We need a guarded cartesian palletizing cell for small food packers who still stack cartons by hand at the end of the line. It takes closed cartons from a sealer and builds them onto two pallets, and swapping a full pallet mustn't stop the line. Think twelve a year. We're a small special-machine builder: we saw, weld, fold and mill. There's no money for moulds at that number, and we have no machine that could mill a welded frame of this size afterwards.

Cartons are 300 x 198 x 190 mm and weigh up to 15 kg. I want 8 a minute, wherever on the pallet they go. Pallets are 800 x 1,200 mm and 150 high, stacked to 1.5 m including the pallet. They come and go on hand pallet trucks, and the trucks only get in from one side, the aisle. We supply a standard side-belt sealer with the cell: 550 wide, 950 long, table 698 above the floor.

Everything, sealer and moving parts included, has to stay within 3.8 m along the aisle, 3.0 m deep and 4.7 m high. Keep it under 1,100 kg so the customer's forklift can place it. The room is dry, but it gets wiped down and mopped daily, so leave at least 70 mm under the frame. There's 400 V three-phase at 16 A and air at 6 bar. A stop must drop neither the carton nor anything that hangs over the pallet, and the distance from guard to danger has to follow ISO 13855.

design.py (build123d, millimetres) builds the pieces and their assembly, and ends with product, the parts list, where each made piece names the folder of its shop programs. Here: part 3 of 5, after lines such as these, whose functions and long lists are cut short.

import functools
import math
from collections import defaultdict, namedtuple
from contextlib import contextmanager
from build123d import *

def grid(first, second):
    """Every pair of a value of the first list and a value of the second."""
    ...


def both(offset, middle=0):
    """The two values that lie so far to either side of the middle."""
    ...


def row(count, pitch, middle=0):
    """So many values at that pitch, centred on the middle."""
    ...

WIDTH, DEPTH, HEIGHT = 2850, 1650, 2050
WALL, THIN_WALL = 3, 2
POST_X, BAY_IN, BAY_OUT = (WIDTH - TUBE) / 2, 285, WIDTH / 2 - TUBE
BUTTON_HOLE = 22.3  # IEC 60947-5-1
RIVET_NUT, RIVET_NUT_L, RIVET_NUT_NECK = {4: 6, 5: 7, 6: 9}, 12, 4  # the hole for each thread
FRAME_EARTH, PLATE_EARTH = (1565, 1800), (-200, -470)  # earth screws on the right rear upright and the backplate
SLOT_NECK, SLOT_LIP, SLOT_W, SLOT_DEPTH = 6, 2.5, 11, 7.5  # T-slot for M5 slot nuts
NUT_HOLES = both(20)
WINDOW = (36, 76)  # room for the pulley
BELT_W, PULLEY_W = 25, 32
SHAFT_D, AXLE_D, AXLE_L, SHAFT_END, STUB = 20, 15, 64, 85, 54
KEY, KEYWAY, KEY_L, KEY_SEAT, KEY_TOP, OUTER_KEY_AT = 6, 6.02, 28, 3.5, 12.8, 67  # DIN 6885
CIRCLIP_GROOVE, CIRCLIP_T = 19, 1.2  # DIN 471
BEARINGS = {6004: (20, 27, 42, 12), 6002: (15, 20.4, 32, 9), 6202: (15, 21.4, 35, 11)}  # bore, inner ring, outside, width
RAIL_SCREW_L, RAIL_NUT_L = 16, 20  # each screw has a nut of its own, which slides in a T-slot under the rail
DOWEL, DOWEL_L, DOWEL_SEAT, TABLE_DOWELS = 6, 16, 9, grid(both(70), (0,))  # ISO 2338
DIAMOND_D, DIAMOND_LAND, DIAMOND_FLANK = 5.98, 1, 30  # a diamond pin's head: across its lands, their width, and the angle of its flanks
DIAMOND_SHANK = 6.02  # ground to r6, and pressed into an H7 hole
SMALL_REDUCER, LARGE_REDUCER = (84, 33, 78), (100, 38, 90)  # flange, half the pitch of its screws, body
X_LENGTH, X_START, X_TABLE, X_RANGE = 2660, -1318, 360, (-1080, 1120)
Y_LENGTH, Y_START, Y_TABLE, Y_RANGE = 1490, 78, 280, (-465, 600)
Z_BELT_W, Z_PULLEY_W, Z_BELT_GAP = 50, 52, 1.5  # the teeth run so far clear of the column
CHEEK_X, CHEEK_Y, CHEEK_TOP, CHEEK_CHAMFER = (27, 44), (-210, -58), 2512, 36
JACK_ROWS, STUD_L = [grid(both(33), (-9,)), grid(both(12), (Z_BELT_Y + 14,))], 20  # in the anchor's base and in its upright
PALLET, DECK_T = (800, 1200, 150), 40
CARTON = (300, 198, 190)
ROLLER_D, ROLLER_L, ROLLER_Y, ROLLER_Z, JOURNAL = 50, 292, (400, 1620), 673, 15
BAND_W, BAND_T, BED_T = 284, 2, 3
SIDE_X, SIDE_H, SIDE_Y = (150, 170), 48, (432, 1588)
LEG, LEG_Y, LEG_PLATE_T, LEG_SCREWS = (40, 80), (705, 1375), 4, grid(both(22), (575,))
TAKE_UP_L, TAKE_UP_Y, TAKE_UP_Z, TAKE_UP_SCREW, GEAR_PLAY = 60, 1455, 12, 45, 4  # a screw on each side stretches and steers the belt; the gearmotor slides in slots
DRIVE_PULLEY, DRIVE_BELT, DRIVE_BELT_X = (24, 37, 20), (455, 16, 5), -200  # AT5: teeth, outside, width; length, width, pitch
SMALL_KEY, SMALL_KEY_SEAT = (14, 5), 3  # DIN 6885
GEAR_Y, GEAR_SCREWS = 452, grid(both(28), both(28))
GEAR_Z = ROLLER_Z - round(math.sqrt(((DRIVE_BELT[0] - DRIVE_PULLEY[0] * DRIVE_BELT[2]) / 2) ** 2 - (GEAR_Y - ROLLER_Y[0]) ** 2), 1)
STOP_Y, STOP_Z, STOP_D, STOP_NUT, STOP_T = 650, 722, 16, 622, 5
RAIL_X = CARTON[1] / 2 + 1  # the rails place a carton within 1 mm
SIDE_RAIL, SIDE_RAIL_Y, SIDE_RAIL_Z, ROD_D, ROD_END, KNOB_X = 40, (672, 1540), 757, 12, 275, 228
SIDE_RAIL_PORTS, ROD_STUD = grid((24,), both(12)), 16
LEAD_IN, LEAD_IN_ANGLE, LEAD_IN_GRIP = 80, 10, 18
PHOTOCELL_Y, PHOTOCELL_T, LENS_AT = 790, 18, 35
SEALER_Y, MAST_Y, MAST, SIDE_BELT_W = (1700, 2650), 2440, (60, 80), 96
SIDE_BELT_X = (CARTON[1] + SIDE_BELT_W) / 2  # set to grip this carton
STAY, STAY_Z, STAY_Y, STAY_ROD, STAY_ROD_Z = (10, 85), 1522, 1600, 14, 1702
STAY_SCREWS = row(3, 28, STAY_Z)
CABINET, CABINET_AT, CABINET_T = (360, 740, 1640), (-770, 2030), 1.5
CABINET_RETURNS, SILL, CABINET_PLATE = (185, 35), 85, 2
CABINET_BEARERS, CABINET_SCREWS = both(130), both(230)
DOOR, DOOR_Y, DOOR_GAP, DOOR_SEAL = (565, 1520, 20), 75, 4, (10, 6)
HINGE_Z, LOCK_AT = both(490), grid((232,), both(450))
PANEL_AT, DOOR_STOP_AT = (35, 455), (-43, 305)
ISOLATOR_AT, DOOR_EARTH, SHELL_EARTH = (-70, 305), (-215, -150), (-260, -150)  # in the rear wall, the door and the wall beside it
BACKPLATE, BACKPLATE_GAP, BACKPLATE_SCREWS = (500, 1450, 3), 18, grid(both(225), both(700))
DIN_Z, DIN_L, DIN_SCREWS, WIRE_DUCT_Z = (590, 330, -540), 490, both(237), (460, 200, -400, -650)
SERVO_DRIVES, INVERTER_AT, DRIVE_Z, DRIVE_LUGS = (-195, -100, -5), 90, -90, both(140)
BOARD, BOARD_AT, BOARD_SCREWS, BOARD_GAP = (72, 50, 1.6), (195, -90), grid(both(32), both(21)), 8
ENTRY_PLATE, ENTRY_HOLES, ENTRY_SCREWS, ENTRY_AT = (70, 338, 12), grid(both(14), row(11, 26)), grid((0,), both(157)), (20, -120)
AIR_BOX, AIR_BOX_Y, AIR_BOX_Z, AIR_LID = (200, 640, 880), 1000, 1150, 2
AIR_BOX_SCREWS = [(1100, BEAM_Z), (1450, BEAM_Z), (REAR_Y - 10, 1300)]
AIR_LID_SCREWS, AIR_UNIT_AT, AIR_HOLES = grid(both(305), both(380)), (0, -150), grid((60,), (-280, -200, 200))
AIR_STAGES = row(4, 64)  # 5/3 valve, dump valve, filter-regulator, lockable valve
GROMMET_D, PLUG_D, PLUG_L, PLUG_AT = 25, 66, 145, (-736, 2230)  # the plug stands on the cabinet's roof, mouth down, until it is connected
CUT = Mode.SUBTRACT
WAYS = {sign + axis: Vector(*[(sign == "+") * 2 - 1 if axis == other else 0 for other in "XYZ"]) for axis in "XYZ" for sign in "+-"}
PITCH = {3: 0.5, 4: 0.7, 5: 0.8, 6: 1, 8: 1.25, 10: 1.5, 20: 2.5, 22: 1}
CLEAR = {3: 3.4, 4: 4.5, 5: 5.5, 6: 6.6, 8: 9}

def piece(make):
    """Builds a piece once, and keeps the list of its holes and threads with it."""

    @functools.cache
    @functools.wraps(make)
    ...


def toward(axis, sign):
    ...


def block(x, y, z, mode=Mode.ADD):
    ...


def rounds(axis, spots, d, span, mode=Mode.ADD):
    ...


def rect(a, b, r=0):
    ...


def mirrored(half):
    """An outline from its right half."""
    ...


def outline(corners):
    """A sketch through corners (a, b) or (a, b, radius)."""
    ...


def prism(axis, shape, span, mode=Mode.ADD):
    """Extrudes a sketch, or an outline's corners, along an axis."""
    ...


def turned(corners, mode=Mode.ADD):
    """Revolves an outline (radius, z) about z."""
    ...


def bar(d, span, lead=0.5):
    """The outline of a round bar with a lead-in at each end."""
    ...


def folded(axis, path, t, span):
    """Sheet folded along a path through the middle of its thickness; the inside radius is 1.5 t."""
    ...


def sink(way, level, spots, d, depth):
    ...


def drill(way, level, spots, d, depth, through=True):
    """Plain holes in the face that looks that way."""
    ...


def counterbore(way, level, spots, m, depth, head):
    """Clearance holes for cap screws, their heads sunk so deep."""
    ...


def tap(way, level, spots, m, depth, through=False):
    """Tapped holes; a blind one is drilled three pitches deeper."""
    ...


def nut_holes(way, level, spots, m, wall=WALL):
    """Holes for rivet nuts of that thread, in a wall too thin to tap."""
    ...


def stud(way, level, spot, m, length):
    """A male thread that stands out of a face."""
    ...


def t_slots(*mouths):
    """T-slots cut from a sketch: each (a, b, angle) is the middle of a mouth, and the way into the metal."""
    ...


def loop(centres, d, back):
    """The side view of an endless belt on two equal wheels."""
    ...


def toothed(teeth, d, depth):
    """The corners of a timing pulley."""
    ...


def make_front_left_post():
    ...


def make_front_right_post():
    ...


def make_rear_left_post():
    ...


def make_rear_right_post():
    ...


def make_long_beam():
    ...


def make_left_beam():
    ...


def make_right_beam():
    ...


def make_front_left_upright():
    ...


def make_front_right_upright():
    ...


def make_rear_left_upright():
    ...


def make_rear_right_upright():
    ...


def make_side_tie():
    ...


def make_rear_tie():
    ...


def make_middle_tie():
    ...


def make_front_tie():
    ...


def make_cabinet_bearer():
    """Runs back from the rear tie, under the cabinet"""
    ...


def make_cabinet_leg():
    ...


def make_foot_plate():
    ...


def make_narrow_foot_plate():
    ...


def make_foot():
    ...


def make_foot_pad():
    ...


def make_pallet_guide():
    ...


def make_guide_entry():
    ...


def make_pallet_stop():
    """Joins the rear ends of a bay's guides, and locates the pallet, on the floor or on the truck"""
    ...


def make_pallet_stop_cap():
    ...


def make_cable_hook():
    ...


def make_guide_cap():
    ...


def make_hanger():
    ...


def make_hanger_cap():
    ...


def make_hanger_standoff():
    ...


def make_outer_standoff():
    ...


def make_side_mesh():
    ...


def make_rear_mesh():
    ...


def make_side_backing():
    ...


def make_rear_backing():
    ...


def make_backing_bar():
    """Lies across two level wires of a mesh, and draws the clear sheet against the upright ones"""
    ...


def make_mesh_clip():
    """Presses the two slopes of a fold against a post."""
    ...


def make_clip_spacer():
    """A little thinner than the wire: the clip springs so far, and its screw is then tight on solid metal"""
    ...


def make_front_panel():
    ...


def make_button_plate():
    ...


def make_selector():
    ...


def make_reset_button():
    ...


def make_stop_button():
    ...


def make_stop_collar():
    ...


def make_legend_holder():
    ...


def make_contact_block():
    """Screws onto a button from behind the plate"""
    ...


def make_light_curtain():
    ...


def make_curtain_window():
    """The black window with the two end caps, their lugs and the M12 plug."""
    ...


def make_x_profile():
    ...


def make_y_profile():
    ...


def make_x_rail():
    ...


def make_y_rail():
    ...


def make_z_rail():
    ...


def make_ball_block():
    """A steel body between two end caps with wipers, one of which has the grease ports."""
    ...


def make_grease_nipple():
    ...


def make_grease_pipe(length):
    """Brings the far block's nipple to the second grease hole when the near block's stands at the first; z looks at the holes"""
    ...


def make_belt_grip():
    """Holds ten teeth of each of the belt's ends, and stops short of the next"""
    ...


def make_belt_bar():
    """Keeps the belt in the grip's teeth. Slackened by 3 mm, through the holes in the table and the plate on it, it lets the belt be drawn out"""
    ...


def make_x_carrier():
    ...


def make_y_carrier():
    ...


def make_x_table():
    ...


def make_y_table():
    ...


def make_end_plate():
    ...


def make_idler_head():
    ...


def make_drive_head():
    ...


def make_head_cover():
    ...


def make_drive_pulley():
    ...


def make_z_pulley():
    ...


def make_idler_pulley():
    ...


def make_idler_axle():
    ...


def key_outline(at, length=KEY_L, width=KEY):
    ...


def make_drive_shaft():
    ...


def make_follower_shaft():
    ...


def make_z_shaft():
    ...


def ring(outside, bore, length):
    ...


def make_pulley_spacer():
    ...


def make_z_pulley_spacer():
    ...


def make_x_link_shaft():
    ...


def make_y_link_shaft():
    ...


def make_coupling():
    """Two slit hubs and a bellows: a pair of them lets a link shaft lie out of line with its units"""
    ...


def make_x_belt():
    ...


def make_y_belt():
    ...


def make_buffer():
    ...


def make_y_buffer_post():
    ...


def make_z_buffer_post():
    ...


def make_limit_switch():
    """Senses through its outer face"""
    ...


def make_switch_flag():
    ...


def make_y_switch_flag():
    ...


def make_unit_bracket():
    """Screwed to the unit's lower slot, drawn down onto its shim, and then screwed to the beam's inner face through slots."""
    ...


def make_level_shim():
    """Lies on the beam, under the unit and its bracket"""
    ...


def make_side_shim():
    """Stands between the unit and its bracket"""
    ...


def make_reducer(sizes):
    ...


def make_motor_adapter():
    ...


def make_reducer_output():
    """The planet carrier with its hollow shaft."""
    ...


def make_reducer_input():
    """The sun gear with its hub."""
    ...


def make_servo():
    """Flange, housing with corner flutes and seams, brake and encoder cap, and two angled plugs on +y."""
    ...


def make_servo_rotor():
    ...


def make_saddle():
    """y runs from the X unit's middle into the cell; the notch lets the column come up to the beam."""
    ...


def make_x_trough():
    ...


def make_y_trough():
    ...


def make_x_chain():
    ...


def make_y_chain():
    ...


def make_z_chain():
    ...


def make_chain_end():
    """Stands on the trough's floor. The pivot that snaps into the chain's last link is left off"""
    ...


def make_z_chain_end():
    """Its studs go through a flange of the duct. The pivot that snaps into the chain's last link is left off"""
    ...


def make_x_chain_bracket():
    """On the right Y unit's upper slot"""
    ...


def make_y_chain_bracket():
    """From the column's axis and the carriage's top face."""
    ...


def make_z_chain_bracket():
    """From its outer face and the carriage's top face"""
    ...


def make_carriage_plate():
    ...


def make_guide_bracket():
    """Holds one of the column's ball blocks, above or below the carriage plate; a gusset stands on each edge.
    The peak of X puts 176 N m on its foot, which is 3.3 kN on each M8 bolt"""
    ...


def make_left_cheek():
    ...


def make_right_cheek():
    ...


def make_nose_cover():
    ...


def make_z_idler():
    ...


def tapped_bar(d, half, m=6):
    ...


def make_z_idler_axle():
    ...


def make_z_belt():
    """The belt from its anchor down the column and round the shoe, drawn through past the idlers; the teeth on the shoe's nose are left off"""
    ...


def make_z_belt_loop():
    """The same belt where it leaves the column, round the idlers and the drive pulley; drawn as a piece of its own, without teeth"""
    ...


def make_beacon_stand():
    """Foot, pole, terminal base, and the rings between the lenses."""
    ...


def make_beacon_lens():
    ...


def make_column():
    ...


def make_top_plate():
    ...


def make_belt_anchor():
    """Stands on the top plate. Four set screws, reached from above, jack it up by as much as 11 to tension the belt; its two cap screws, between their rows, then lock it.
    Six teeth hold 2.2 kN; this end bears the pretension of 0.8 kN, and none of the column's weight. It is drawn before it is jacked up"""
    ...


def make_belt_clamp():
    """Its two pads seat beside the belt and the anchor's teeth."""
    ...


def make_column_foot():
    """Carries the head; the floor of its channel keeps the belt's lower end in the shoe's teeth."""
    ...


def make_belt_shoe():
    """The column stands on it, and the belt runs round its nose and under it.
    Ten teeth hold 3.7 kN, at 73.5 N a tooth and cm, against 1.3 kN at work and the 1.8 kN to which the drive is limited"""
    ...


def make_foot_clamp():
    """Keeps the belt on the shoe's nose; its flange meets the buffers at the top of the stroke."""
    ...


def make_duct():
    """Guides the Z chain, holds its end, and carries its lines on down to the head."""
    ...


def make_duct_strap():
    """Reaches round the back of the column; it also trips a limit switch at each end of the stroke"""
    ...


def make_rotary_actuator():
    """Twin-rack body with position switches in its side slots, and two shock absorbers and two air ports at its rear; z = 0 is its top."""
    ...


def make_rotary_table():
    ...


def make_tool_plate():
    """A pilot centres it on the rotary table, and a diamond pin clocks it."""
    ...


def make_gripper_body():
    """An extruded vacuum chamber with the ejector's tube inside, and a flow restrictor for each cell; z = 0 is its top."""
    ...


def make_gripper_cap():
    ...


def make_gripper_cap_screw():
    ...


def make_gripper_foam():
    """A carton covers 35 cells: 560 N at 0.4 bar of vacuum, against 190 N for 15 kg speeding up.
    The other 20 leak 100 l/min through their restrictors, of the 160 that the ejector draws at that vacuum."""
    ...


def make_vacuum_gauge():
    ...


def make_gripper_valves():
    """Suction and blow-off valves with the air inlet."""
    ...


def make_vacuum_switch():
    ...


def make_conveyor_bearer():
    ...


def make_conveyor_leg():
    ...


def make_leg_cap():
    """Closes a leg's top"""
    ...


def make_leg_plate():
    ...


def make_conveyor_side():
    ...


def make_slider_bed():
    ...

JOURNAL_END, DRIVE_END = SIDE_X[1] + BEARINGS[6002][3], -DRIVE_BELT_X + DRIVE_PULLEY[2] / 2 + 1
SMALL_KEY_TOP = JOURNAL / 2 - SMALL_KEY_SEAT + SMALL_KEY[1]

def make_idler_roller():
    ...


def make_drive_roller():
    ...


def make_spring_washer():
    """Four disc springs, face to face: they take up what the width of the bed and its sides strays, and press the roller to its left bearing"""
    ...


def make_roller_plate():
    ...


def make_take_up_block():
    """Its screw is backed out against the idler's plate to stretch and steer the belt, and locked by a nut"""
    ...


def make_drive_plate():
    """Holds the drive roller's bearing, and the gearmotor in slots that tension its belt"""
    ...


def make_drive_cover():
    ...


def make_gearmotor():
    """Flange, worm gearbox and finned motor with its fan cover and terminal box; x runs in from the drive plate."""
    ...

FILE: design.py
@piece
def make_gearmotor_shaft():
    end = SIDE_X[1] - DRIVE_END
    with BuildSketch() as keyway:
        with Locations((SIDE_X[1] + DRIVE_BELT_X, 0)):
            SlotOverall(*SMALL_KEY)
    with BuildPart() as p:
        rounds("X", [(0, 0)], 25, (1, 109))
        rounds("X", [(0, 0)], JOURNAL, (end, 1))
        prism("Z", keyway.sketch, (JOURNAL / 2 - SMALL_KEY_SEAT, JOURNAL), CUT)
    return p.part


@piece
def make_conveyor_pulley():
    teeth, d, width = DRIVE_PULLEY
    with BuildPart() as p:
        prism("Z", toothed(teeth, d, 1.3), both(width / 2))
        for side in (-1, 1):
            rounds("Z", [(0, 0)], d + 4, (side * (DRIVE_BELT[1] + 1) / 2, side * width / 2))
        rounds("Z", [(0, 0)], JOURNAL + 0.02, both(width / 2), CUT)
        block((0, SMALL_KEY_TOP + 0.3), both(SMALL_KEY[1] / 2 + 0.01), both(width / 2), CUT)
        tap("+X", d / 2, [(0, 0)], 4, d / 2 - SMALL_KEY_TOP, True)
    return p.part


@piece
def make_conveyor_drive_belt():
    """Its teeth are left off"""
    with BuildPart() as p:
        prism("X", loop([(ROLLER_Y[0], ROLLER_Z), (GEAR_Y, GEAR_Z)], DRIVE_PULLEY[1], 1.5), both(DRIVE_BELT[1] / 2))
    return p.part


@piece
def make_conveyor_belt():
    with BuildPart() as p:
        prism("X", loop(grid(ROLLER_Y, (ROLLER_Z,)), ROLLER_D, BAND_T), both(BAND_W / 2))
    return p.part


@piece
def make_stop_plate():
    with BuildPart() as p:
        prism("X", [(STOP_NUT - 32, ROLLER_Z - 20, 4), (STOP_Y + 13, ROLLER_Z - 20, 4), (STOP_Y + 13, STOP_Z + 13, 10), (STOP_Y - 10, STOP_Z + 13, 10), (STOP_NUT - 32, ROLLER_Z + 14, 4)], (0, STOP_T))
        drill("+X", STOP_T, grid(both(20, STOP_NUT), (ROLLER_Z,)), CLEAR[5], STOP_T)
        drill("+X", STOP_T, [(STOP_Y, STOP_Z)], CLEAR[6], STOP_T)
    return p.part


@piece
def make_stop_bar():
    with BuildPart() as p:
        tapped_bar(STOP_D, SIDE_X[1])
    return p.part


KNOB_AT = KNOB_X - SIDE_X[1] - LEG_PLATE_T


@piece
def make_rail_bracket():
    """x runs out from the leg plate."""
    with BuildPart() as p:
        prism("Y", [(0, 606), (16, 606, 6), (66, 672, 70), (KNOB_AT + 18, 742), (KNOB_AT - 18, 742), (KNOB_AT - 20, 700, 20), (0, 696)], both(40))
        prism("X", mirrored([(40, 600), (40, 696, 10), (20, 712, 10), (18, 742)]), (0, 100), Mode.INTERSECT)
        prism("Y", [(16, 620), (50, 668, 50), (KNOB_AT + 6, 728), (100, 728), (100, 620)], both(8), CUT)
        rounds("Z", [(KNOB_AT, 0)], 34, (742, SIDE_RAIL_Z + 24))
        rounds("X", [(0, SIDE_RAIL_Z)], ROD_D + 0.1, (0, 100), CUT)
        counterbore("+X", 100, grid(NUT_HOLES, (ROLLER_Z,)), 5, 100, 91)
        tap("+Z", SIDE_RAIL_Z + 24, [(KNOB_AT, 0)], 8, 24, True)
    return p.part


@piece
def make_knob():
    with BuildPart() as p:
        turned([(0, 24), (10, 24), (11, 44), (22, 50), (22, 58, 3), (0, 58)])
        with Locations((0, 0, 54)):
            with PolarLocations(27, 5):
                Cylinder(9, 20, mode=CUT)
        stud("-Z", 24, (0, 0), 8, 24)
    return p.part


@piece
def make_rail_rod():
    with BuildPart() as p:
        turned(bar(ROD_D, (RAIL_X + SIDE_RAIL, ROD_END)))
        tap("-Z", RAIL_X + SIDE_RAIL, [(0, 0)], 5, 14)
    return p.part


def side_rail_section():
    """x = 0 is the smooth face that guides the carton."""
    with BuildSketch() as section:
        add(outline(rect((0, SIDE_RAIL), both(SIDE_RAIL / 2), 3)))
        t_slots((SIDE_RAIL, 0, 180))
        add(outline(rect((3, 17), both(17), 2)), mode=CUT)
        add(outline(rect((20, 29.5), both(5), 2)), mode=CUT)
        with Locations(*SIDE_RAIL_PORTS):
            Circle(2.5, mode=CUT)
    return section.sketch


@piece
def make_side_rail():
    with BuildPart() as p:
        prism("Y", side_rail_section(), SIDE_RAIL_Y)
        tap("+Y", SIDE_RAIL_Y[1], SIDE_RAIL_PORTS, 6, 16)
    return p.part

@piece
def make_rail_lead_in():
    """Flares a side rail's rear end by 14 mm."""
    half = SIDE_RAIL / 2
    with BuildPart() as p:
        prism("Z", [(0, 0), (SIDE_RAIL, 0), (SIDE_RAIL, LEAD_IN, 3), (LEAD_IN * math.tan(math.radians(LEAD_IN_ANGLE)), LEAD_IN, 3)], both(half))
        counterbore("+Y", LEAD_IN, SIDE_RAIL_PORTS, 6, LEAD_IN, LEAD_IN - LEAD_IN_GRIP)
    return p.part


@piece
def make_rail_cap():
    with BuildPart() as p:
        prism("Y", rect((0, SIDE_RAIL), both(SIDE_RAIL / 2), 3), (-4, 0))
        rounds("Y", SIDE_RAIL_PORTS, 5.05, (0, 8))
    return p.part


@piece
def make_photocell():
    """Sender and receiver in one; it looks over the left side rail, or through a pallet stop."""
    with BuildPart() as p:
        prism("X", rect(both(27), (-10, 50), 4), (0, PHOTOCELL_T))
        rounds("X", [(0, LENS_AT)], 18, (-6, 0))
        counterbore("+X", PHOTOCELL_T, grid(NUT_HOLES, (0,)), 5, PHOTOCELL_T, PHOTOCELL_T - 9)
    return p.part


# ======================================================================== carton sealer, which feeds the conveyor
SEALER_TOP, SIDE_BELT_Y, SIDE_BELT_Z, TAPE_AT = ROLLER_Z + ROLLER_D / 2, (1750, 2600), (725, 795), (2240, 1185)


@piece
def make_sealer_frame():
    """Table, legs, portal, guard rods and the slide of the tape head"""
    wide = BAY_IN - STAY[0]
    with BuildPart() as p:
        prism("Y", rect(both(wide), (SEALER_TOP - 130, SEALER_TOP), 5), SEALER_Y)
        for x, y in grid(both(wide - 30), (SEALER_Y[0] + 240, SEALER_Y[1] - 60)):
            prism("Z", rect(both(25, x), both(25, y), 4), (40, SEALER_TOP - 130))
            rounds("Z", [(x, y)], 70, (0, 14))
            rounds("Z", [(x, y)], 16, (14, 40))
        for side in (-1, 1):
            block(both(20, side * (wide - 30)), (SEALER_Y[0] + 240, SEALER_Y[1] - 60), (300, 380))
            block((side * (wide - MAST[0]), side * wide), both(MAST[1] / 2, MAST_Y), (SEALER_TOP, 1880))
            rounds("Y", [(side * (wide + 5), STAY_ROD_Z)], STAY_ROD, (DEPTH + 2, MAST_Y + 30))
            block(both(40, side * SIDE_BELT_X), SIDE_BELT_Y, (SEALER_TOP, SIDE_BELT_Z[0]))
        block(both(wide), both(MAST[1] / 2, MAST_Y), (1800, 1880))
        block(both(45), (2300, MAST_Y), (1640, 1800))
        block(both(35), (2270, 2370), (1080, 1720))
        for side in (-1, 1):
            tap(toward("X", side), side * wide, grid((MAST_Y,), STAY_SCREWS), 6, 14)
    return p.part


@piece
def make_tape_head():
    (y, z), top = TAPE_AT, SEALER_TOP + CARTON[2]
    with BuildPart() as p:
        prism("X", [(2090, 960, 20), (2150, top, 20), (2400, top, 20), (2400, 1080, 10), (2090, 1080, 30)], both(52))
        block((-41, -35), both(18, y), (1080, z + 18))
        rounds("X", [(y, z)], 76, (-98, -41))
    return p.part


@piece
def make_tape_roll():
    return ring(185, 76, 50)


@piece
def make_side_belt():
    with BuildSketch() as plan:
        SlotCenterPoint((0, sum(SIDE_BELT_Y) / 2), (0, SIDE_BELT_Y[1]), SIDE_BELT_W)
    with BuildPart() as p:
        prism("Z", plan.sketch, SIDE_BELT_Z)
    return p.part


@piece
def make_sealer_gearmotor(side):
    """Its worm and motor lie to the outside, clear of the carton."""
    y, z = SIDE_BELT_Y[0], SIDE_BELT_Z[1]
    with BuildPart() as p:
        for d, span in ((94, (0, 22)), (50, (22, 42)), (86, (42, 115)), (60, (115, 135)), (34, (135, 155))):
            rounds("Z", [(0, y)], d, (z + span[0], z + span[1]))
        for k in range(5):
            rounds("Z", [(0, y)], 94, (z + 48 + 12 * k, z + 52 + 12 * k))
        rounds("Y", [(side * 32, z + 82)], 50, (y - 62, y + 70))
        sink("-Y", y - 62, [(side * 32, z + 82)], 32, 8)
        rounds("Y", [(side * 12, z + 82)], 104, (y + 70, y + 260))
    return p.part


@piece
def make_stay():
    """Ties the sealer's portal to a rear upright."""
    t, h = STAY
    with BuildPart() as p:
        prism("X", rect((STAY_Y - 35, MAST_Y + 35), both(h / 2, STAY_Z), 3), both(t / 2))
        drill("+X", t / 2, grid((STAY_Y, MAST_Y), STAY_SCREWS), CLEAR[6], t)
    return p.part


# ======================================================================== cabinet: its door looks toward -x
CABINET_MID = CABINET[2] / 2
HINGE_Y = DOOR_Y - DOOR[0] / 2
HINGE_SCREWS = both(18)


@piece
def make_cabinet_shell():
    x, y, (near, far) = (CABINET[0] - CABINET_T) / 2, (CABINET[1] - CABINET_T) / 2, CABINET_RETURNS
    with BuildPart() as p:
        folded("Z", [(-x, near - CABINET[1] / 2), (-x, -y), (x, -y), (x, y), (-x, y), (-x, CABINET[1] / 2 - far)], CABINET_T, both(CABINET_MID - CABINET_PLATE))
        drill("+X", CABINET[0] / 2, [(DOOR_Y + y, z) for y, z in BACKPLATE_SCREWS], CLEAR[6], CABINET_T)
        nut_holes("-X", -CABINET[0] / 2, [(HINGE_Y - 24, z + a) for z in HINGE_Z for a in HINGE_SCREWS], 5, CABINET_T)
        drill("-X", -CABINET[0] / 2, [SHELL_EARTH], CLEAR[6], CABINET_T)
        drill("+Y", CABINET[1] / 2, [ISOLATOR_AT], BUTTON_HOLE, CABINET_T)
    return p.part


def cabinet_plate():
    prism("Z", rect(both(CABINET[0] / 2), both(CABINET[1] / 2), 2.5 * CABINET_T), (0, CABINET_PLATE))
    prism("Z", rect(both(26, ENTRY_AT[0]), both(ENTRY_PLATE[1] / 2 - 26, ENTRY_AT[1]), 6), (0, CABINET_PLATE), CUT)
    drill("+Z", CABINET_PLATE, [(ENTRY_AT[0] + x, ENTRY_AT[1] + y) for x, y in ENTRY_SCREWS], CLEAR[5], CABINET_PLATE)


@piece
def make_cabinet_roof():
    with BuildPart() as p:
        cabinet_plate()
    return p.part


@piece
def make_cabinet_floor():
    with BuildPart() as p:
        cabinet_plate()
        drill("+Z", CABINET_PLATE, grid(CABINET_BEARERS, CABINET_SCREWS), CLEAR[6], CABINET_PLATE)
    return p.part


@piece
def make_door_sill():
    with BuildPart() as p:
        block((0, CABINET_T), (CABINET_RETURNS[0] - CABINET[1] / 2, CABINET[1] / 2 - CABINET_RETURNS[1]), both(SILL / 2))
    return p.part


def panel_studs():
    return [(PANEL_AT[0] + y, PANEL_AT[1] + z) for y, z in grid(both(92), both(62))]


@piece
def make_door():
    """A tray: x = 0 is its outer face. Its corners are welded shut, and drawn open"""
    (w, h, deep), t = DOOR, CABINET_T
    with BuildPart() as p:
        folded("Z", [(deep, (t - w) / 2), (t / 2, (t - w) / 2), (t / 2, (w - t) / 2), (deep, (w - t) / 2)], t, both(h / 2 - 2.5 * t))
        folded("Y", [(deep, (t - h) / 2), (t / 2, (t - h) / 2), (t / 2, (h - t) / 2), (deep, (h - t) / 2)], t, both(w / 2 - 2.5 * t))
        prism("X", rect(both(83, PANEL_AT[0]), both(61, PANEL_AT[1]), 3), (0, t), CUT)
        drill("-X", 0, panel_studs(), CLEAR[4], t)
        drill("-X", 0, [DOOR_STOP_AT, *LOCK_AT], BUTTON_HOLE, t)
        drill("-X", 0, [DOOR_EARTH], CLEAR[6], t)
        drill("-X", 0, [(44 - w / 2, z + a) for z in HINGE_Z for a in HINGE_SCREWS], CLEAR[5], t)
    return p.part


@piece
def make_door_seal():
    """The door's rim squeezes it by a third."""
    (wide, high), y, z = DOOR_SEAL, DOOR[0] / 2 + CABINET_T, DOOR[1] / 2 + CABINET_T
    with BuildPart() as p:
        prism("X", rect(both(y), both(z), 4), (-high, 0))
        prism("X", rect(both(y - wide), both(z - wide), 2), (-high, 0), CUT)
    return p.part


@piece
def make_hinge_block():
    """x = 0 is the cabinet's face, y = 0 the door's edge."""
    out = -DOOR_GAP - DOOR[2]
    with BuildPart() as p:
        block((-4, 0), (-34, -2), both(28))
        block((out, -4), (-14, -2), both(9))
        rounds("Z", [(out - 4, -8)], 12, both(9))
        rounds("Z", [(out - 4, -8)], 6, both(28))
        drill("-X", -4, grid((-24,), HINGE_SCREWS), CLEAR[5], 4)
    return p.part


@piece
def make_hinge_leaf():
    out = -DOOR_GAP - DOOR[2]
    with BuildPart() as p:
        block((out - 4, out), (-8, 54), both(28))
        rounds("Z", [(out - 4, -8)], 12, both(28))
        block((out - 12, out + 4), (-16, -1), both(9.2), CUT)
        rounds("Z", [(out - 4, -8)], 6.1, both(28), CUT)
        drill("-X", out - 4, grid((44,), HINGE_SCREWS), CLEAR[5], 4)
    return p.part


@piece
def make_door_lock():
    with BuildPart() as p:
        turned([(0, 0), (14, 0), (14, 5, 2), (6, 5), (6, 1), (0, 1)])
        stud("-Z", 0, (0, 0), 22, 16)
    return p.part


@piece
def make_lock_cam():
    """Its tongue lies behind the door's frame"""
    behind = DOOR[2] + DOOR_GAP
    with BuildPart() as p:
        rounds("Z", [(0, 0)], 30, (-behind - 3, 0))
        block((0, 42), both(9), (-behind - 3, -behind))
        tap("+Z", 0, [(0, 0)], 22, 18)
    return p.part


@piece
def make_touch_panel():
    with BuildPart() as p:
        prism("X", rect(both(100), both(74), 5), (-9, 0))
        prism("X", rect(both(77), both(46), 2), (-9, -8), CUT)
        prism("X", rect(both(82), both(60), 4), (0, 42))
        for y, z in panel_studs():
            stud("+X", 0, (y - PANEL_AT[0], z - PANEL_AT[1]), 4, 8)
    return p.part


@piece
def make_isolator_handle():
    with BuildPart() as p:
        prism("Z", rect(both(24), both(24), 5), (0, 8))
        prism("Z", rect(both(6), both(20), 4), (8, 30))
        stud("-Z", 0, (0, 0), 22, 16)
    return p.part


@piece
def make_isolator():
    with BuildPart() as p:
        prism("Z", rect(both(27), both(34), 4), (-70, 0))
        tap("+Z", 0, [(0, 0)], 22, 18)
    return p.part


def drive_screws():
    return [(y, DRIVE_Z + z) for y in (*SERVO_DRIVES, INVERTER_AT) for z in DRIVE_LUGS]


def board_screws():
    return [(BOARD_AT[0] - a, BOARD_AT[1] + b) for a, b in BOARD_SCREWS]


@piece
def make_backplate():
    w, h, t = BACKPLATE
    with BuildPart() as p:
        prism("X", rect(both(w / 2), both(h / 2), 5), (0, t))
        drill("-X", 0, BACKPLATE_SCREWS, CLEAR[6], t)
        tap("-X", 0, [PLATE_EARTH], 6, t, True)
        tap("-X", 0, [*grid(DIN_SCREWS, (*DIN_Z, *WIRE_DUCT_Z)), *drive_screws()], 5, t, True)
        tap("-X", 0, board_screws(), 3, t, True)
    return p.part


@piece
def make_backplate_spacer():
    return ring(16, CLEAR[6], BACKPLATE_GAP)


@piece
def make_din_rail():
    """Top-hat rail, EN 60715, 35 x 7.5."""
    with BuildPart() as p:
        prism("Y", [(x, z) for z, x in mirrored([(13.5, 0), (13.5, -6.5), (17.5, -6.5), (17.5, -7.5), (12.5, -7.5), (12.5, -1)])], both(DIN_L / 2))
        drill("-X", -1, grid(DIN_SCREWS, (0,)), CLEAR[5], 1)
    return p.part


@piece
def make_module(w, h, deep, poles):
    """A unit that clips onto the top-hat rail, with a row of terminals above and below its front."""
    with BuildPart() as p:
        block((-0.7 * deep, -4), both(w / 2), both(h / 2))
        block((-deep, -0.7 * deep), both(w / 2), both(0.27 * h))
        block((-7.5, -6.45), both(w / 2), both(17.55), CUT)
        block((-6.5, -4), both(w / 2), both(16.7), CUT)
        sink("-X", -0.7 * deep, grid(row(poles, w / poles), both(0.39 * h)), 5, 6)
    return p.part


@piece
def make_wire_duct():
    with BuildPart() as p:
        block((-60, 0), both(DIN_L / 2), both(20))
        block((-60, -2), both(DIN_L / 2), both(18), CUT)
        with Locations(*[(-38, y, 0) for y in row(18, 25)]):
            Box(44, 12, 40, mode=CUT)
        drill("-X", -2, grid(DIN_SCREWS, (0,)), CLEAR[5], 2)
    return p.part


@piece
def make_drive_unit(deep):
    """A servo drive or an inverter: heat sink, case, and plugs for motor and feedback."""
    with BuildPart() as p:
        block((-3, 0), both(36), both(DRIVE_LUGS[1] + 10))
        with Locations(*[(-25, y, 0) for y in row(7, 12)]):
            Box(44, 3, 250)
        prism("Z", rect((-deep, -47), both(40), 4), both(125))
        for z in (-60, 20):
            block((-deep - 14, -deep), both(10), both(22, z))
        block((-deep - 2, -deep), both(28), (70, 105))
        drill("-X", -3, grid((0,), DRIVE_LUGS), CLEAR[5], 3)
    return p.part


@piece
def make_brake_board():
    """Puts a fuse and the safety contacts in series with the Z drive's brake output, and clamps the coil at 24 V so that it closes fast"""
    w, h, t = BOARD
    with BuildPart() as p:
        block(both(w / 2), both(h / 2), (0, t))
        drill("+Z", t, BOARD_SCREWS, 3.2, t)
    return p.part


@piece
def make_board_spacer():
    return ring(6, 3.2, BOARD_GAP)


@piece
def make_earth_lug():
    """A toothed ring with its crimped barrel toward +y."""
    with BuildPart() as p:
        rounds("Z", [(0, 0)], 14, (0, 1.5))
        block(both(3), (0, 14), (0, 1.5))
        rounds("Y", [(0, 4)], 8, (11, 24))
        drill("+Z", 1.5, [(0, 0)], CLEAR[6], 1.5)
    return p.part


@piece
def make_mains_plug():
    with BuildPart() as p:
        turned([(0, 0), (13, 0), (16, 25), (30, 50, 12), (PLUG_D / 2, 100), (PLUG_D / 2, 108), (28, 108), (28, PLUG_L), (25, PLUG_L), (25, 112), (0, 112)])
        with PolarLocations(14, 5):
            with Locations((0, 0, 126)):
                Cylinder(2.5, 30)
    return p.part


@piece
def make_grommet(wall):
    r = GROMMET_D / 2
    with BuildPart() as p:
        turned([(r - 3, -2), (r + 0.8, -2), (r + 0.8, 0), (r, 0), (r, wall), (r + 3, wall), (r + 3, wall + 3, 1.5), (r - 3, wall + 3)])
    return p.part


@piece
def make_cable_entry():
    w, d, t = ENTRY_PLATE
    with BuildPart() as p:
        prism("Z", rect(both(w / 2), both(d / 2), 8), (0, t))
        rounds("Z", ENTRY_HOLES, 16, (0, t), CUT)
        counterbore("+Z", t, ENTRY_SCREWS, 5, t, 6)
    return p.part


# ---- Air box: x = 0 lies against the frame
AIR_BOX_AT = (WIDTH / 2, AIR_BOX_Y + AIR_BOX[1] / 2, AIR_BOX_Z + AIR_BOX[2] / 2)
AIR_UNIT_SCREWS = grid(both(70, AIR_UNIT_AT[0]), (AIR_UNIT_AT[1] + 50,))


def air_box_screws():
    return [(y - AIR_BOX_AT[1], z - AIR_BOX_AT[2]) for y, z in AIR_BOX_SCREWS]


@piece
def make_air_box():
    (deep, w, h), t = AIR_BOX, AIR_LID
    x, y = deep - t / 2, (w - t) / 2
    with BuildPart() as p:
        folded("Z", [(x, 28 - y), (x, -y), (t / 2, -y), (t / 2, y), (x, y), (x, y - 28)], t, both(h / 2 - t))
        drill("+X", t, air_box_screws(), CLEAR[6], t)
        drill("+X", t, AIR_UNIT_SCREWS, CLEAR[4], t)
        nut_holes("+X", deep, AIR_LID_SCREWS, 4, t)
    return p.part


@piece
def make_air_box_end():
    deep, w, _ = AIR_BOX
    with BuildPart() as p:
        prism("Z", rect((0, deep), both(w / 2), 2.5 * AIR_LID), (0, AIR_LID))
        drill("+Z", AIR_LID, AIR_HOLES, GROMMET_D, AIR_LID)
    return p.part


@piece
def make_air_box_lid():
    _, w, h = AIR_BOX
    with BuildPart() as p:
        prism("X", rect(both(w / 2 - 4), both(h / 2), 4), (0, AIR_LID))
        drill("+X", AIR_LID, AIR_LID_SCREWS, CLEAR[4], AIR_LID)
    return p.part


@piece
def make_air_unit():
    """From the G1/2 inlet: lockable valve, filter-regulator with gauge, the ejector's branch, the two-channel dump valve with its silencer, and the 5/3 valve that turns the head"""
    turn, dump, regulator, lock = AIR_STAGES
    with BuildPart() as p:
        block((0, 3), both(85), (0, 60))
        for y in AIR_STAGES:
            prism("Y", rect((3, 92), both(32), 6), both(32, y))
        rounds("Z", [(58, regulator)], 48, (-140, -32))
        rounds("Z", [(58, regulator), (58, lock)], 40, (32, 84))
        rounds("X", [(regulator, 0)], 42, (92, 112))
        rounds("Z", [(58, 0)], 16, (32, 44))
        rounds("Z", [(58, dump)], 36, (-110, -32))
        for y in (turn, dump):
            prism("Z", rect((40, 76), both(16, y), 3), (32, 70))
        rounds("Y", [(58, 0)], 22, both(146))
        drill("+X", 3, grid(both(70), (50,)), CLEAR[4], 3)
    return p.part


# ======================================================================== work
@piece
def make_pallet():
    """Nestable plastic pallet, 800 x 1200, with a grid deck, rim lips and nine hollow feet."""
    w, d, h = PALLET
    feet = grid(row(3, 335), row(3, 505))
    with BuildSketch() as deck:
        RectangleRounded(w, d, 30)
        with Locations(*[(x, y) for x, y in grid(row(13, 58), row(20, 58)) if all(abs(x - a) > 70 or abs(y - b) > 85 for a, b in feet)]):
            Rectangle(44, 44, mode=CUT)
        with Locations(*feet):
            RectangleRounded(94, 126, 19, mode=CUT)
    with BuildPart() as foot:
        extrude(Pos(0, 0, h - DECK_T) * outline(rect(both(52), both(68), 19)), DECK_T - h, taper=9)
    with BuildPart() as hollow:
        extrude(Pos(0, 0, h - DECK_T) * outline(rect(both(47), both(63), 19)), DECK_T + 6 - h, taper=9)
    with BuildPart() as p:
        prism("Z", deck.sketch, (h - DECK_T, h))
        with Locations(*feet):
            add(foot.part - hollow.part)
        with Locations(*[(x, y, h + 3) for x, y in grid(both(w / 2 - 5), row(3, 440))]):
            Box(10, 240, 6)
    return p.part


@piece
def make_carton():
    w, d, h = CARTON
    with BuildPart() as p:
        block(both(w / 2), both(d / 2), (0, h))
        fillet(p.edges(), 3)
    return p.part


# ======================================================================== standard parts
def socket(size, top, depth):
    with BuildSketch() as hexagon:
        RegularPolygon(size / 2, 6, major_radius=False)
    prism("Z", hexagon.sketch, (top - depth, top), CUT)


def shank(m, length):
    return [(0, -length), (m / 2 - 0.5, -length), (m / 2, 0.5 - length), (m / 2, 0)]


@piece
def make_cap_screw(m, length):
    head, key = {3: (5.5, 2.5), 4: (7, 3), 5: (8.5, 4), 6: (10, 5), 8: (13, 6)}[m]
    with BuildPart() as p:
        turned([*shank(m, length), (head / 2, 0), (head / 2, 0.9 * m), (head / 2 - 0.1 * m, m), (0, m)])
        socket(key, m, 0.55 * m)
    return p.part


@piece
def make_button_screw(m, length):
    head, high, key = {4: (7.6, 2.2, 2.5), 5: (9.5, 2.75, 3), 6: (10.5, 3.3, 4), 10: (17.5, 5.5, 6)}[m]
    with BuildPart() as p:
        turned([*shank(m, length), (head / 2, 0), (head / 2, 0.15 * high), (0.42 * head, 0.55 * high), (0.23 * head, high), (0, high)])
        socket(key, high, 0.6 * high)
    return p.part


@piece
def make_set_screw(m, length):
    with BuildPart() as p:
        turned(bar(m, (-length, 0)))
        socket(m / 2, 0, m / 2)
    return p.part


def hexagon(flats, span):
    with BuildSketch() as section:
        RegularPolygon(flats / 2, 6, major_radius=False)
    prism("Z", section.sketch, span)


@piece
def make_hex_screw(m, length):
    flats, high = {6: (10, 4)}[m]
    with BuildPart() as p:
        turned([*shank(m, length), (0, 0)])
        hexagon(flats, (0, high))
    return p.part


@piece
def make_nut(m, plain=False):
    """ISO 10511 with its nylon collar, or plain, ISO 4032."""
    flats, body, high = {4: (7, 3.2, 5), 5: (8, 4.7, 6.2), 6: (10, 5.2, 7), 8: (13, 6.8, 9.2), 20: (30, 18, 18)}[m]
    with BuildPart() as p:
        hexagon(flats, (0, body))
        rounds("Z", [(0, 0)], m, (0, body), CUT)
        if high > body and not plain:
            turned([(m / 2, body), (0.47 * flats, body), (0.4 * flats, high), (m / 2, high)])
    return p.part


@piece
def make_dowel():
    with BuildPart() as p:
        turned(bar(DOWEL, (0, DOWEL_L), 0.6))
    return p.part


@piece
def make_diamond_pin():
    """Its shank is pressed in like a dowel; its head bears on two lands only, and leaves its hole room along x."""
    half, slope = DIAMOND_LAND / 2, math.tan(math.radians(DIAMOND_FLANK))
    wide = half + slope * math.sqrt((DIAMOND_D / 2) ** 2 - half ** 2)
    with BuildPart() as p:
        turned(bar(DIAMOND_D, (0, DOWEL_L), 0.6))
        prism("Z", [(wide, 0), (0, wide / slope), (-wide, 0), (0, -wide / slope)], (0, DOWEL_L), Mode.INTERSECT)
        turned(bar(DIAMOND_SHANK, (0, DOWEL_SEAT), 0.6))
    return p.part


@piece
def make_rivet_nut(m):
    """Flush with the wall; its small head and the fold that grips the wall from behind are left off"""
    with BuildPart() as p:
        turned(bar(RIVET_NUT[m], (-RIVET_NUT_L, 0), 0.2))
        sink("+Z", 0, [(0, 0)], m + 0.3, RIVET_NUT_NECK)
        tap("+Z", -RIVET_NUT_NECK, [(0, 0)], m, RIVET_NUT_L - RIVET_NUT_NECK, True)
    return p.part


@piece
def make_slot_nut(length=60, holes=NUT_HOLES):
    """z = 0 is the profile's face; the slot runs along x."""
    with BuildPart() as p:
        block(both(length / 2), both(SLOT_W / 2 - 0.2), (0.3 - SLOT_DEPTH, -SLOT_LIP))
        tap("+Z", -SLOT_LIP, grid(holes, (0,)), 5, SLOT_DEPTH - SLOT_LIP - 0.3, True)
    return p.part


@piece
def make_inner_ring(number):
    """The row of balls is drawn as a rib on it."""
    bore, inner, _, width = BEARINGS[number]
    with BuildPart() as p:
        turned(rect((bore / 2, inner / 2), (0, width)))
        turned(rect((inner / 2, inner / 2 + 0.6), both(1.5, width / 2)))
    return p.part


@piece
def make_outer_ring(number):
    _, inner, outside, width = BEARINGS[number]
    with BuildPart() as p:
        turned([(inner / 2 + 0.1, 0.3), (outside / 2 - 2.5, 0.3), (outside / 2 - 2.5, 0), (outside / 2, 0), (outside / 2, width),
                (outside / 2 - 2.5, width), (outside / 2 - 2.5, width - 0.3), (inner / 2 + 0.1, width - 0.3)])
        rounds("Z", [(0, 0)], inner + 1.3, both(1.52, width / 2), CUT)
    return p.part


@piece
def make_key():
    with BuildPart() as p:
        prism("X", key_outline(0), (SHAFT_D / 2 - KEY_SEAT, SHAFT_D / 2 - KEY_SEAT + KEY))
    return p.part


@piece
def make_small_key():
    with BuildPart() as p:
        prism("X", key_outline(0, *SMALL_KEY), (JOURNAL / 2 - SMALL_KEY_SEAT, SMALL_KEY_TOP))
    return p.part


@piece
def make_circlip():
    with BuildPart() as p:
        turned(rect((CIRCLIP_GROOVE / 2, 12.5), (0, CIRCLIP_T)))
        block((0, 20), both(1.5), (0, CIRCLIP_T), CUT)
    return p.part


@piece
def make_shim(bore, outside, t):
    return ring(outside, bore, t)


# ======================================================================== list of pieces
STAINLESS, ALUMINIUM, EXTRUDED, SHAFT_STEEL = "stainless steel 304", "aluminium 6061-T6", "aluminium 6063-T6", "steel C45"
DARK, BLACK, PALE = "#33292f anodised aluminium", "#1c1c1f anodised aluminium", "#e4e8ee anodised aluminium"
PIECES = {}  # name: how to build it, and its entry in the product


def made(material, finish, *makers):
    for make in makers:
        folder = make.__name__.removeprefix("make_")
        PIECES[folder.replace("_", " ").capitalize()] = (make, {"folder": folder, "material": material, "finish": finish})


def bought(name, make, sold_as, material=None, finish=None, grams=None, sizes=(), **words):
    entry = {"bought": sold_as, "material": material, "finish": finish, "grams": grams, **words}
    PIECES[name] = (functools.partial(make, *sizes), {key: value for key, value in entry.items() if value})


made(STAINLESS, "stainless steel", make_front_left_post, make_front_right_post, make_rear_left_post, make_rear_right_post, make_long_beam, make_left_beam, make_right_beam,
     make_front_left_upright, make_front_right_upright, make_rear_left_upright, make_rear_right_upright, make_side_tie, make_rear_tie, make_middle_tie, make_front_tie,
     make_cabinet_bearer, make_cabinet_leg, make_foot_plate, make_narrow_foot_plate, make_pallet_guide, make_guide_entry, make_guide_cap, make_hanger, make_hanger_cap,
     make_hanger_standoff, make_pallet_stop, make_cable_hook, make_switch_flag, make_y_buffer_post, make_z_buffer_post,
     make_mesh_clip, make_clip_spacer, make_front_panel, make_button_plate, make_x_trough, make_y_trough, make_x_chain_bracket, make_y_chain_bracket, make_z_chain_bracket,
     make_duct, make_duct_strap, make_conveyor_bearer, make_conveyor_leg, make_leg_cap, make_leg_plate, make_slider_bed, make_stop_bar, make_rail_rod, make_cabinet_shell, make_cabinet_roof,
     make_cabinet_floor, make_door_sill, make_door, make_air_box, make_air_box_end, make_air_box_lid, make_head_cover, make_nose_cover, make_x_link_shaft, make_y_link_shaft)
made(EXTRUDED, PALE, make_x_profile, make_y_profile, make_column, make_conveyor_side, make_side_rail)
made(ALUMINIUM, DARK, make_idler_head, make_drive_head, make_saddle, make_carriage_plate)
made(ALUMINIUM, BLACK, make_end_plate, make_x_carrier, make_y_carrier, make_x_table, make_y_table, make_guide_bracket, make_left_cheek, make_right_cheek, make_top_plate,
     make_column_foot, make_foot_clamp, make_belt_anchor, make_belt_clamp, make_belt_grip, make_belt_bar, make_tool_plate)
made(ALUMINIUM, PALE, make_unit_bracket, make_roller_plate, make_drive_plate, make_stop_plate, make_stay)
made(ALUMINIUM, "aluminium", make_drive_pulley, make_idler_pulley, make_z_pulley, make_z_idler, make_idler_roller, make_backplate_spacer, make_pulley_spacer, make_z_pulley_spacer)
made(SHAFT_STEEL, "steel", make_drive_shaft, make_follower_shaft, make_z_shaft, make_idler_axle, make_z_idler_axle)
made(SHAFT_STEEL, "zinc steel", make_drive_roller)
made("galvanised steel DX51D", "zinc steel", make_backplate)
made("PA12", "#4a4e54 plastic", make_drive_cover)
made("FR4", "green plastic", make_brake_board)
made(STAINLESS, "stainless steel", make_pallet_stop_cap, make_y_switch_flag, make_level_shim, make_side_shim, make_outer_standoff, make_backing_bar)
made("PC", "#d8e4ea plastic", make_side_backing, make_rear_backing)
made(ALUMINIUM, BLACK, make_belt_shoe)
made(ALUMINIUM, PALE, make_take_up_block)
made("PA12", "#4a4e54 plastic", make_rail_lead_in)

FOOT, GUIDEWAY, CURTAIN_UNIT = "levelling foot 120, M20 stem", "linear ball guide size 20", "safety light curtain type 4, 24 V 5 W, 1600 long"
bought("Foot", make_foot, FOOT, STAINLESS, "chrome", 900)
bought("Foot pad", make_foot_pad, FOOT, "rubber NBR", "black rubber")
bought("Side mesh", make_side_mesh, "welded wire guard panel 1410 x 1820, wire 3", STAINLESS, "stainless steel")
bought("Rear mesh", make_rear_mesh, "welded wire guard panel 960 x 1620, wire 3", STAINLESS, "stainless steel")
bought("Light curtain", make_light_curtain, CURTAIN_UNIT, "aluminium", "#f7c600 paint", 1700)
bought("Curtain window", make_curtain_window, CURTAIN_UNIT, "PC", "black plastic", 250)
bought("Selector", make_selector, "selector head 22 mm", "PA6", "chrome", 25)
bought("Reset button", make_reset_button, "push button head 22 mm", "PA6", "#1560bd plastic", 20)
bought("Stop button", make_stop_button, "emergency stop mushroom head 22 mm", "PA6", "#e0201c plastic", 45)
bought("Stop collar", make_stop_collar, "emergency stop collar 60 mm", "PA6", "#f7d000 plastic")
bought("Legend holder", make_legend_holder, "legend holder 22 mm", "PA6", "black plastic")
bought("Contact block", make_contact_block, "contact block, two channels, 24 V 3 A", "PA6", "black plastic", 35)
for axis, make in (("X", make_x_rail), ("Y", make_y_rail), ("Z", make_z_rail)):
    bought(f"{axis} rail", make, GUIDEWAY, "bearing steel 100Cr6", "steel")
bought("Ball block", make_ball_block, GUIDEWAY, "bearing steel 100Cr6", "steel", 300)
bought("Grease nipple", make_grease_nipple, "grease nipple M6, DIN 71412", "steel", "zinc steel")

for axis, length in (("X", X_TABLE), ("Y", Y_TABLE)):
    bought(f"{axis} grease pipe", make_grease_pipe, f"angled grease extension M6 with nipple, for a {length} carrier", "steel", "zinc steel", sizes=(length,))
bought("X belt", make_x_belt, "toothed belt 25 AT10, steel cords", "TPU", "black rubber", 900)
bought("Y belt", make_y_belt, "toothed belt 25 AT10, steel cords, short", "TPU", "black rubber", 580)
bought("Z belt", make_z_belt, "toothed belt 50 AT10, high-flex steel cords", "TPU", "white plastic", 680)
bought("Z belt loop", make_z_belt_loop, "toothed belt 50 AT10, high-flex steel cords", "TPU", "white plastic", 90)
bought("Coupling", make_coupling, "bellows coupling with slit clamp hubs, bore 20, 60 N m", "aluminium", "aluminium")
bought("Buffer", make_buffer, "rubber buffer 20 x 25, M6 stud", "rubber NR", "black rubber", 16)
bought("Limit switch", make_limit_switch, "inductive safety switch 24 V, two channels, 68 x 40 x 20, range 15", "PBT-GF30", "black plastic", 80)
for axis, sizes, ratio, grams in (("Travel", SMALL_REDUCER, 5, 1500), ("Lift", LARGE_REDUCER, 10, 2300)):
    unit = f"planetary reducer {sizes[0]}, {ratio}:1, hollow shaft 20"
    bought(f"{axis} reducer", make_reducer, unit, "steel", "#1e2024 paint", grams, (sizes,))
    bought(f"{axis} reducer output", make_reducer_output, unit, "steel", "steel", 900)
    bought(f"{axis} reducer input", make_reducer_input, unit, "steel", "steel", 300)
bought("Motor adapter", make_motor_adapter, "adapter flange, spigot 80, bolt circle 100", "aluminium", "aluminium", 650)
for axis, brake, grams in (("Travel", "", 4900), ("Lift", ", 24 V brake 6 N m", 5600)):
    unit = f"servo motor 400 V 1.1 kW, 3.5 N m at 3000 rpm, absolute safety encoder{brake}"
    bought(f"{axis} servo", make_servo, unit, "aluminium", "#5b626b paint", grams)
    bought(f"{axis} servo rotor", make_servo_rotor, unit, "steel", "steel", 1700)
bought("X chain", make_x_chain, "energy chain 40 x 60, R108, 36 links", "PA6", "black plastic")
bought("Y chain", make_y_chain, "energy chain 40 x 60, R108, 20 links", "PA6", "black plastic")
bought("Z chain", make_z_chain, "energy chain 24 x 52, R60, 30 links", "PA6", "black plastic")
bought("Chain end", make_chain_end, "end bracket with tie comb, for a chain 40 high", "PA6", "black plastic")
bought("Z chain end", make_z_chain_end, "end bracket with two M4 studs, for a chain 24 high", "steel", "blackened steel")
BEACON_UNIT, ROTARY_UNIT, GRIPPER_UNIT = "signal tower 70, three stages, 24 V 3 W, on a pole", "pneumatic rotary actuator, 180 degrees with a middle stop, 9 N m at 6 bar", "vacuum area gripper 130 x 442 with restrictors, 160 l/min ejector and latching 24 V valves"
bought("Beacon stand", make_beacon_stand, BEACON_UNIT, "PA6", "#25272c plastic", 750)
for name, colour in (("Green lens", "#08766a"), ("Amber lens", "#ff8a00"), ("Red lens", "#d4102c")):
    bought(name, make_beacon_lens, BEACON_UNIT, "PC", colour + " plastic")
bought("Rotary actuator", make_rotary_actuator, ROTARY_UNIT, "aluminium", "aluminium", 1900)
bought("Rotary table", make_rotary_table, ROTARY_UNIT, "aluminium", "steel", 600)
bought("Gripper body", make_gripper_body, GRIPPER_UNIT, "aluminium", "aluminium", 2300)
bought("Gripper cap", make_gripper_cap, GRIPPER_UNIT, "aluminium", "#17409a paint")
bought("Gripper cap screw", make_gripper_cap_screw, GRIPPER_UNIT, STAINLESS, "chrome")
bought("Gripper foam", make_gripper_foam, GRIPPER_UNIT, "foam", "black rubber")
bought("Vacuum gauge", make_vacuum_gauge, GRIPPER_UNIT, "ABS", "white plastic", 60)
bought("Gripper valves", make_gripper_valves, GRIPPER_UNIT, "aluminium", "#27357e paint", 220)
bought("Vacuum switch", make_vacuum_switch, GRIPPER_UNIT, "PA6", "dark grey plastic", 25)
GEARMOTOR, SEALER = "worm geared motor 400 V 0.18 kW, 115 rpm, 12 N m", "side-belt carton sealer 400 V 0.25 kW"
bought("Gearmotor", make_gearmotor, GEARMOTOR, "aluminium", "aluminium", 5400)
bought("Gearmotor shaft", make_gearmotor_shaft, GEARMOTOR, "steel", "steel")
bought("Conveyor pulley", make_conveyor_pulley, "timing pulley AT5, 24 teeth, with flanges, bore 15 with keyway", "aluminium", "aluminium")
bought("Conveyor drive belt", make_conveyor_drive_belt, "toothed belt 16 AT5, 455 long", "TPU", "black rubber")
bought("Conveyor belt", make_conveyor_belt, "endless conveyor belt, polyurethane on fabric", "TPU", "#3d9be0 plastic")
bought("Rail bracket", make_rail_bracket, "side guide bracket for 12 mm rod", "PA6", "black plastic", 190)
bought("Knob", make_knob, "star knob M8 x 24", "PA6", "black plastic", 30)
bought("Rail cap", make_rail_cap, "end cap for a 40 x 40 profile", "PA6", "black plastic")
bought("Spring washer", make_spring_washer, "stack of four disc spring washers 15.3 x 26 x 0.3, 3.2 high when free, 30 N at 2", "spring steel", "blackened steel", flexible=True)
bought("Photocell", make_photocell, "diffuse photocell 24 V with background suppression", "PBT-GF30", "dark grey plastic", 40)
bought("Sealer frame", make_sealer_frame, SEALER, STAINLESS, "stainless steel", 58000)
bought("Tape head", make_tape_head, SEALER, STAINLESS, "zinc steel", 5000)
bought("Tape roll", make_tape_roll, SEALER, "PP", "white plastic", 900)
bought("Side belt", make_side_belt, SEALER, "TPU", "#0c48b4 plastic", 4500)
for name, side in (("Sealer gearmotor", 1), ("Sealer left gearmotor", -1)):
    bought(name, make_sealer_gearmotor, SEALER, "aluminium", "aluminium", 5000, (side,))
bought("Door seal", make_door_seal, "self-adhesive door seal 10 x 6, EPDM sponge", "foam", "black rubber")
bought("Hinge block", make_hinge_block, "cabinet hinge", STAINLESS, "stainless steel")
bought("Hinge leaf", make_hinge_leaf, "cabinet hinge", STAINLESS, "stainless steel")
bought("Door lock", make_door_lock, "quarter-turn lock 22 mm", STAINLESS, "chrome")
bought("Lock cam", make_lock_cam, "cam for quarter-turn lock", "steel", "zinc steel")
bought("Touch panel", make_touch_panel, "touch panel 7 inch, 24 V 8 W", "ABS", "#3c4450 plastic", 800)
bought("Isolator handle", make_isolator_handle, "lockable isolator handle 22 mm", "PA6", "#b01818 plastic", 50)
bought("Isolator", make_isolator, "main isolator switch 400 V 25 A, three poles", "PA6 V0", "grey plastic", 180)
bought("Din rail", make_din_rail, "top-hat rail 35 x 7.5", "steel", "zinc steel")
MODULES = {  # what it is sold as, sizes, grams, row, places along the rail
    "Breaker": ("circuit breaker 400 V 10 A, three poles", (54, 85, 72, 3), 340, 0, (-198, -143, -88, -33)),
    "Contactor": ("contactor 400 V 18 A, 24 V coil, mirror contact", (45, 85, 95, 4), 420, 0, (20, 66)),
    "Mains filter": ("mains filter 400 V 16 A", (60, 125, 110, 4), 900, 0, (122,)),
    "Power supply": ("power supply 400 V to 24 V 240 W", (66, 125, 125, 5), 950, 0, (190,)),
    "Controller": ("PLC with motion control, 24 V 12 W", (130, 100, 78, 12), 480, 1, (-160,)),
    "Io module": ("digital input and output module 24 V", (45, 100, 78, 5), 190, 1, (-70, -23)),
    "Safety relay": ("safety controller 24 V, two channels, instant and delayed outputs", (72, 100, 112, 10), 450, 1, (42, 116)),
    "Main breaker": ("circuit breaker 400 V 16 A, three poles", (54, 85, 72, 3), 340, 1, (190,)),
    "Terminal strip": ("terminal strip, 28 ways, 400 V 24 A, with earth terminals", (280, 56, 48, 28), 360, 2, (-85,)),
    "Feeder breaker": ("circuit breaker 400 V 4 A, three poles", (54, 85, 72, 3), 340, 2, (120, 180)),
}
for name, (sold_as, sizes, grams, *_) in MODULES.items():
    bought(name, make_module, sold_as, "PA6 V0", "#f2cf1d plastic" if name == "Safety relay" else "light grey plastic", grams, sizes)
bought("Wire duct", make_wire_duct, "slotted wire duct 40 x 60", "PVC", "grey plastic")
bought("Servo drive", make_drive_unit, "servo drive 400 V 1.5 kW, 13 A peak, braking resistor, safe stop 1, safe position and speed, safe brake output", "aluminium", "#2b3036 plastic", 2600, (190,))
bought("Inverter", make_drive_unit, "frequency inverter 400 V 0.37 kW, safe torque off", "aluminium", "#2b3036 plastic", 1400, (150,))
bought("Board spacer", make_board_spacer, "spacer 3.2 x 6 x 8", "PA6", "white plastic")
bought("Cable entry", make_cable_entry, "cable entry plate with 22 grommets and strain relief", "TPE", "black plastic")
bought("Earth lug", make_earth_lug, "earth lug M6, ring terminal with lock washer", "copper", "zinc steel")
bought("Mains plug", make_mains_plug, "mains plug IEC 60309, 400 V 16 A, three phases and earth", "PA6", "#c81e1e plastic")
for name, wall in (("Grommet", AIR_LID), ("Beam grommet", WALL)):
    bought(name, make_grommet, f"cable grommet 25 for a wall of {wall}", "rubber EPDM", "black rubber", sizes=(wall,))
bought("Air unit", make_air_unit, "air service unit G1/2, 6 bar, with two-channel safety dump valve and 5/3 valve, 24 V", "aluminium", "aluminium", 2600)
bought("Red pallet", make_pallet, "plastic pallet 800 x 1200, red", "PP", "#b8351f plastic", 6500, prop=True)
bought("Black pallet", make_pallet, "plastic pallet 800 x 1200, black", "PP", "#17171a plastic", 6500, prop=True)
bought("Carton", make_carton, "carton 300 x 200 x 190", "card", "#d3a578 paint", 250, prop=True)
bought("Slot nut", make_slot_nut, "slot nut 6, two M5", "steel", "zinc steel")
bought("Rail nut", make_slot_nut, "slot nut 6, one M5", "steel", "zinc steel", sizes=(RAIL_NUT_L, (0,)))
for m in RIVET_NUT:
    bought(f"Rivet nut M{m}", make_rivet_nut, f"blind rivet nut M{m}, small head", STAINLESS, "stainless steel", sizes=(m,))
for m, length in ((4, 6), (5, ROD_STUD), (6, STUD_L)):
    bought(f"Set screw M{m}", make_set_screw, f"ISO4026 M{m}x{length}", sizes=(m, length))
bought("Take-up screw", make_hex_screw, f"ISO4017 M6x{TAKE_UP_SCREW}", STAINLESS, "stainless steel", sizes=(6, TAKE_UP_SCREW))
bought("Take-up nut", make_nut, "ISO4032 M6", STAINLESS, "stainless steel", sizes=(6, True))
bought("Dowel", make_dowel, f"ISO2338 {DOWEL}x{DOWEL_L}")
bought("Diamond pin", make_diamond_pin, f"diamond locating pin {DOWEL} r6 x {DOWEL_L}, hardened and ground", "steel", "steel")
bought("Small key", make_small_key, "parallel key DIN 6885 5 x 5 x 14", SHAFT_STEEL, "steel")
bought("Key", make_key, "parallel key DIN 6885 6 x 6 x 28", SHAFT_STEEL, "steel")
bought("Circlip", make_circlip, "circlip DIN 471 20", "spring steel", "blackened steel")
bought("Idler shim", make_shim, "shim ring DIN 988 15 x 20 x 2", "steel", "steel", sizes=(15.1, 20, (WINDOW[0] - PULLEY_W) / 2))
bought("Z idler shim", make_shim, "shim ring DIN 988 15 x 21 x 1", "steel", "steel", sizes=(15.1, 21, CHEEK_X[0] - Z_PULLEY_W / 2))
for number in BEARINGS:
    bought(f"Bearing {number} inner", make_inner_ring, f"BEARING {number}", sizes=(number,))
    bought(f"Bearing {number} outer", make_outer_ring, f"BEARING {number}", sizes=(number,))


def entry(name):
    """A piece's entry in the product; a bought unit lists its threads."""
    make, words = PIECES[name]
    threads = [{"male": f.kind == "stud", "d": f.d, "pitch": PITCH[f.d], "from": list(f.at), "to": list(Vector(f.at) - WAYS[f.way] * f.depth)}
               for f in make().features if f.kind in ("tap", "stud")]
    return {**words, "threads": threads} if threads and "bought" in words else words


# ======================================================================== assembly, in its order
places, bodies, joins, joints, couples = defaultdict(list), defaultdict(list, frame=[]), [], [], []
steps = [[]]


def axes(origin, x_dir, z_dir):
    return Plane(origin, x_dir=x_dir, z_dir=z_dir).location


def join(kind, copies, *others):
    joins.extend([copy, other, kind] for copy in copies for other in others)
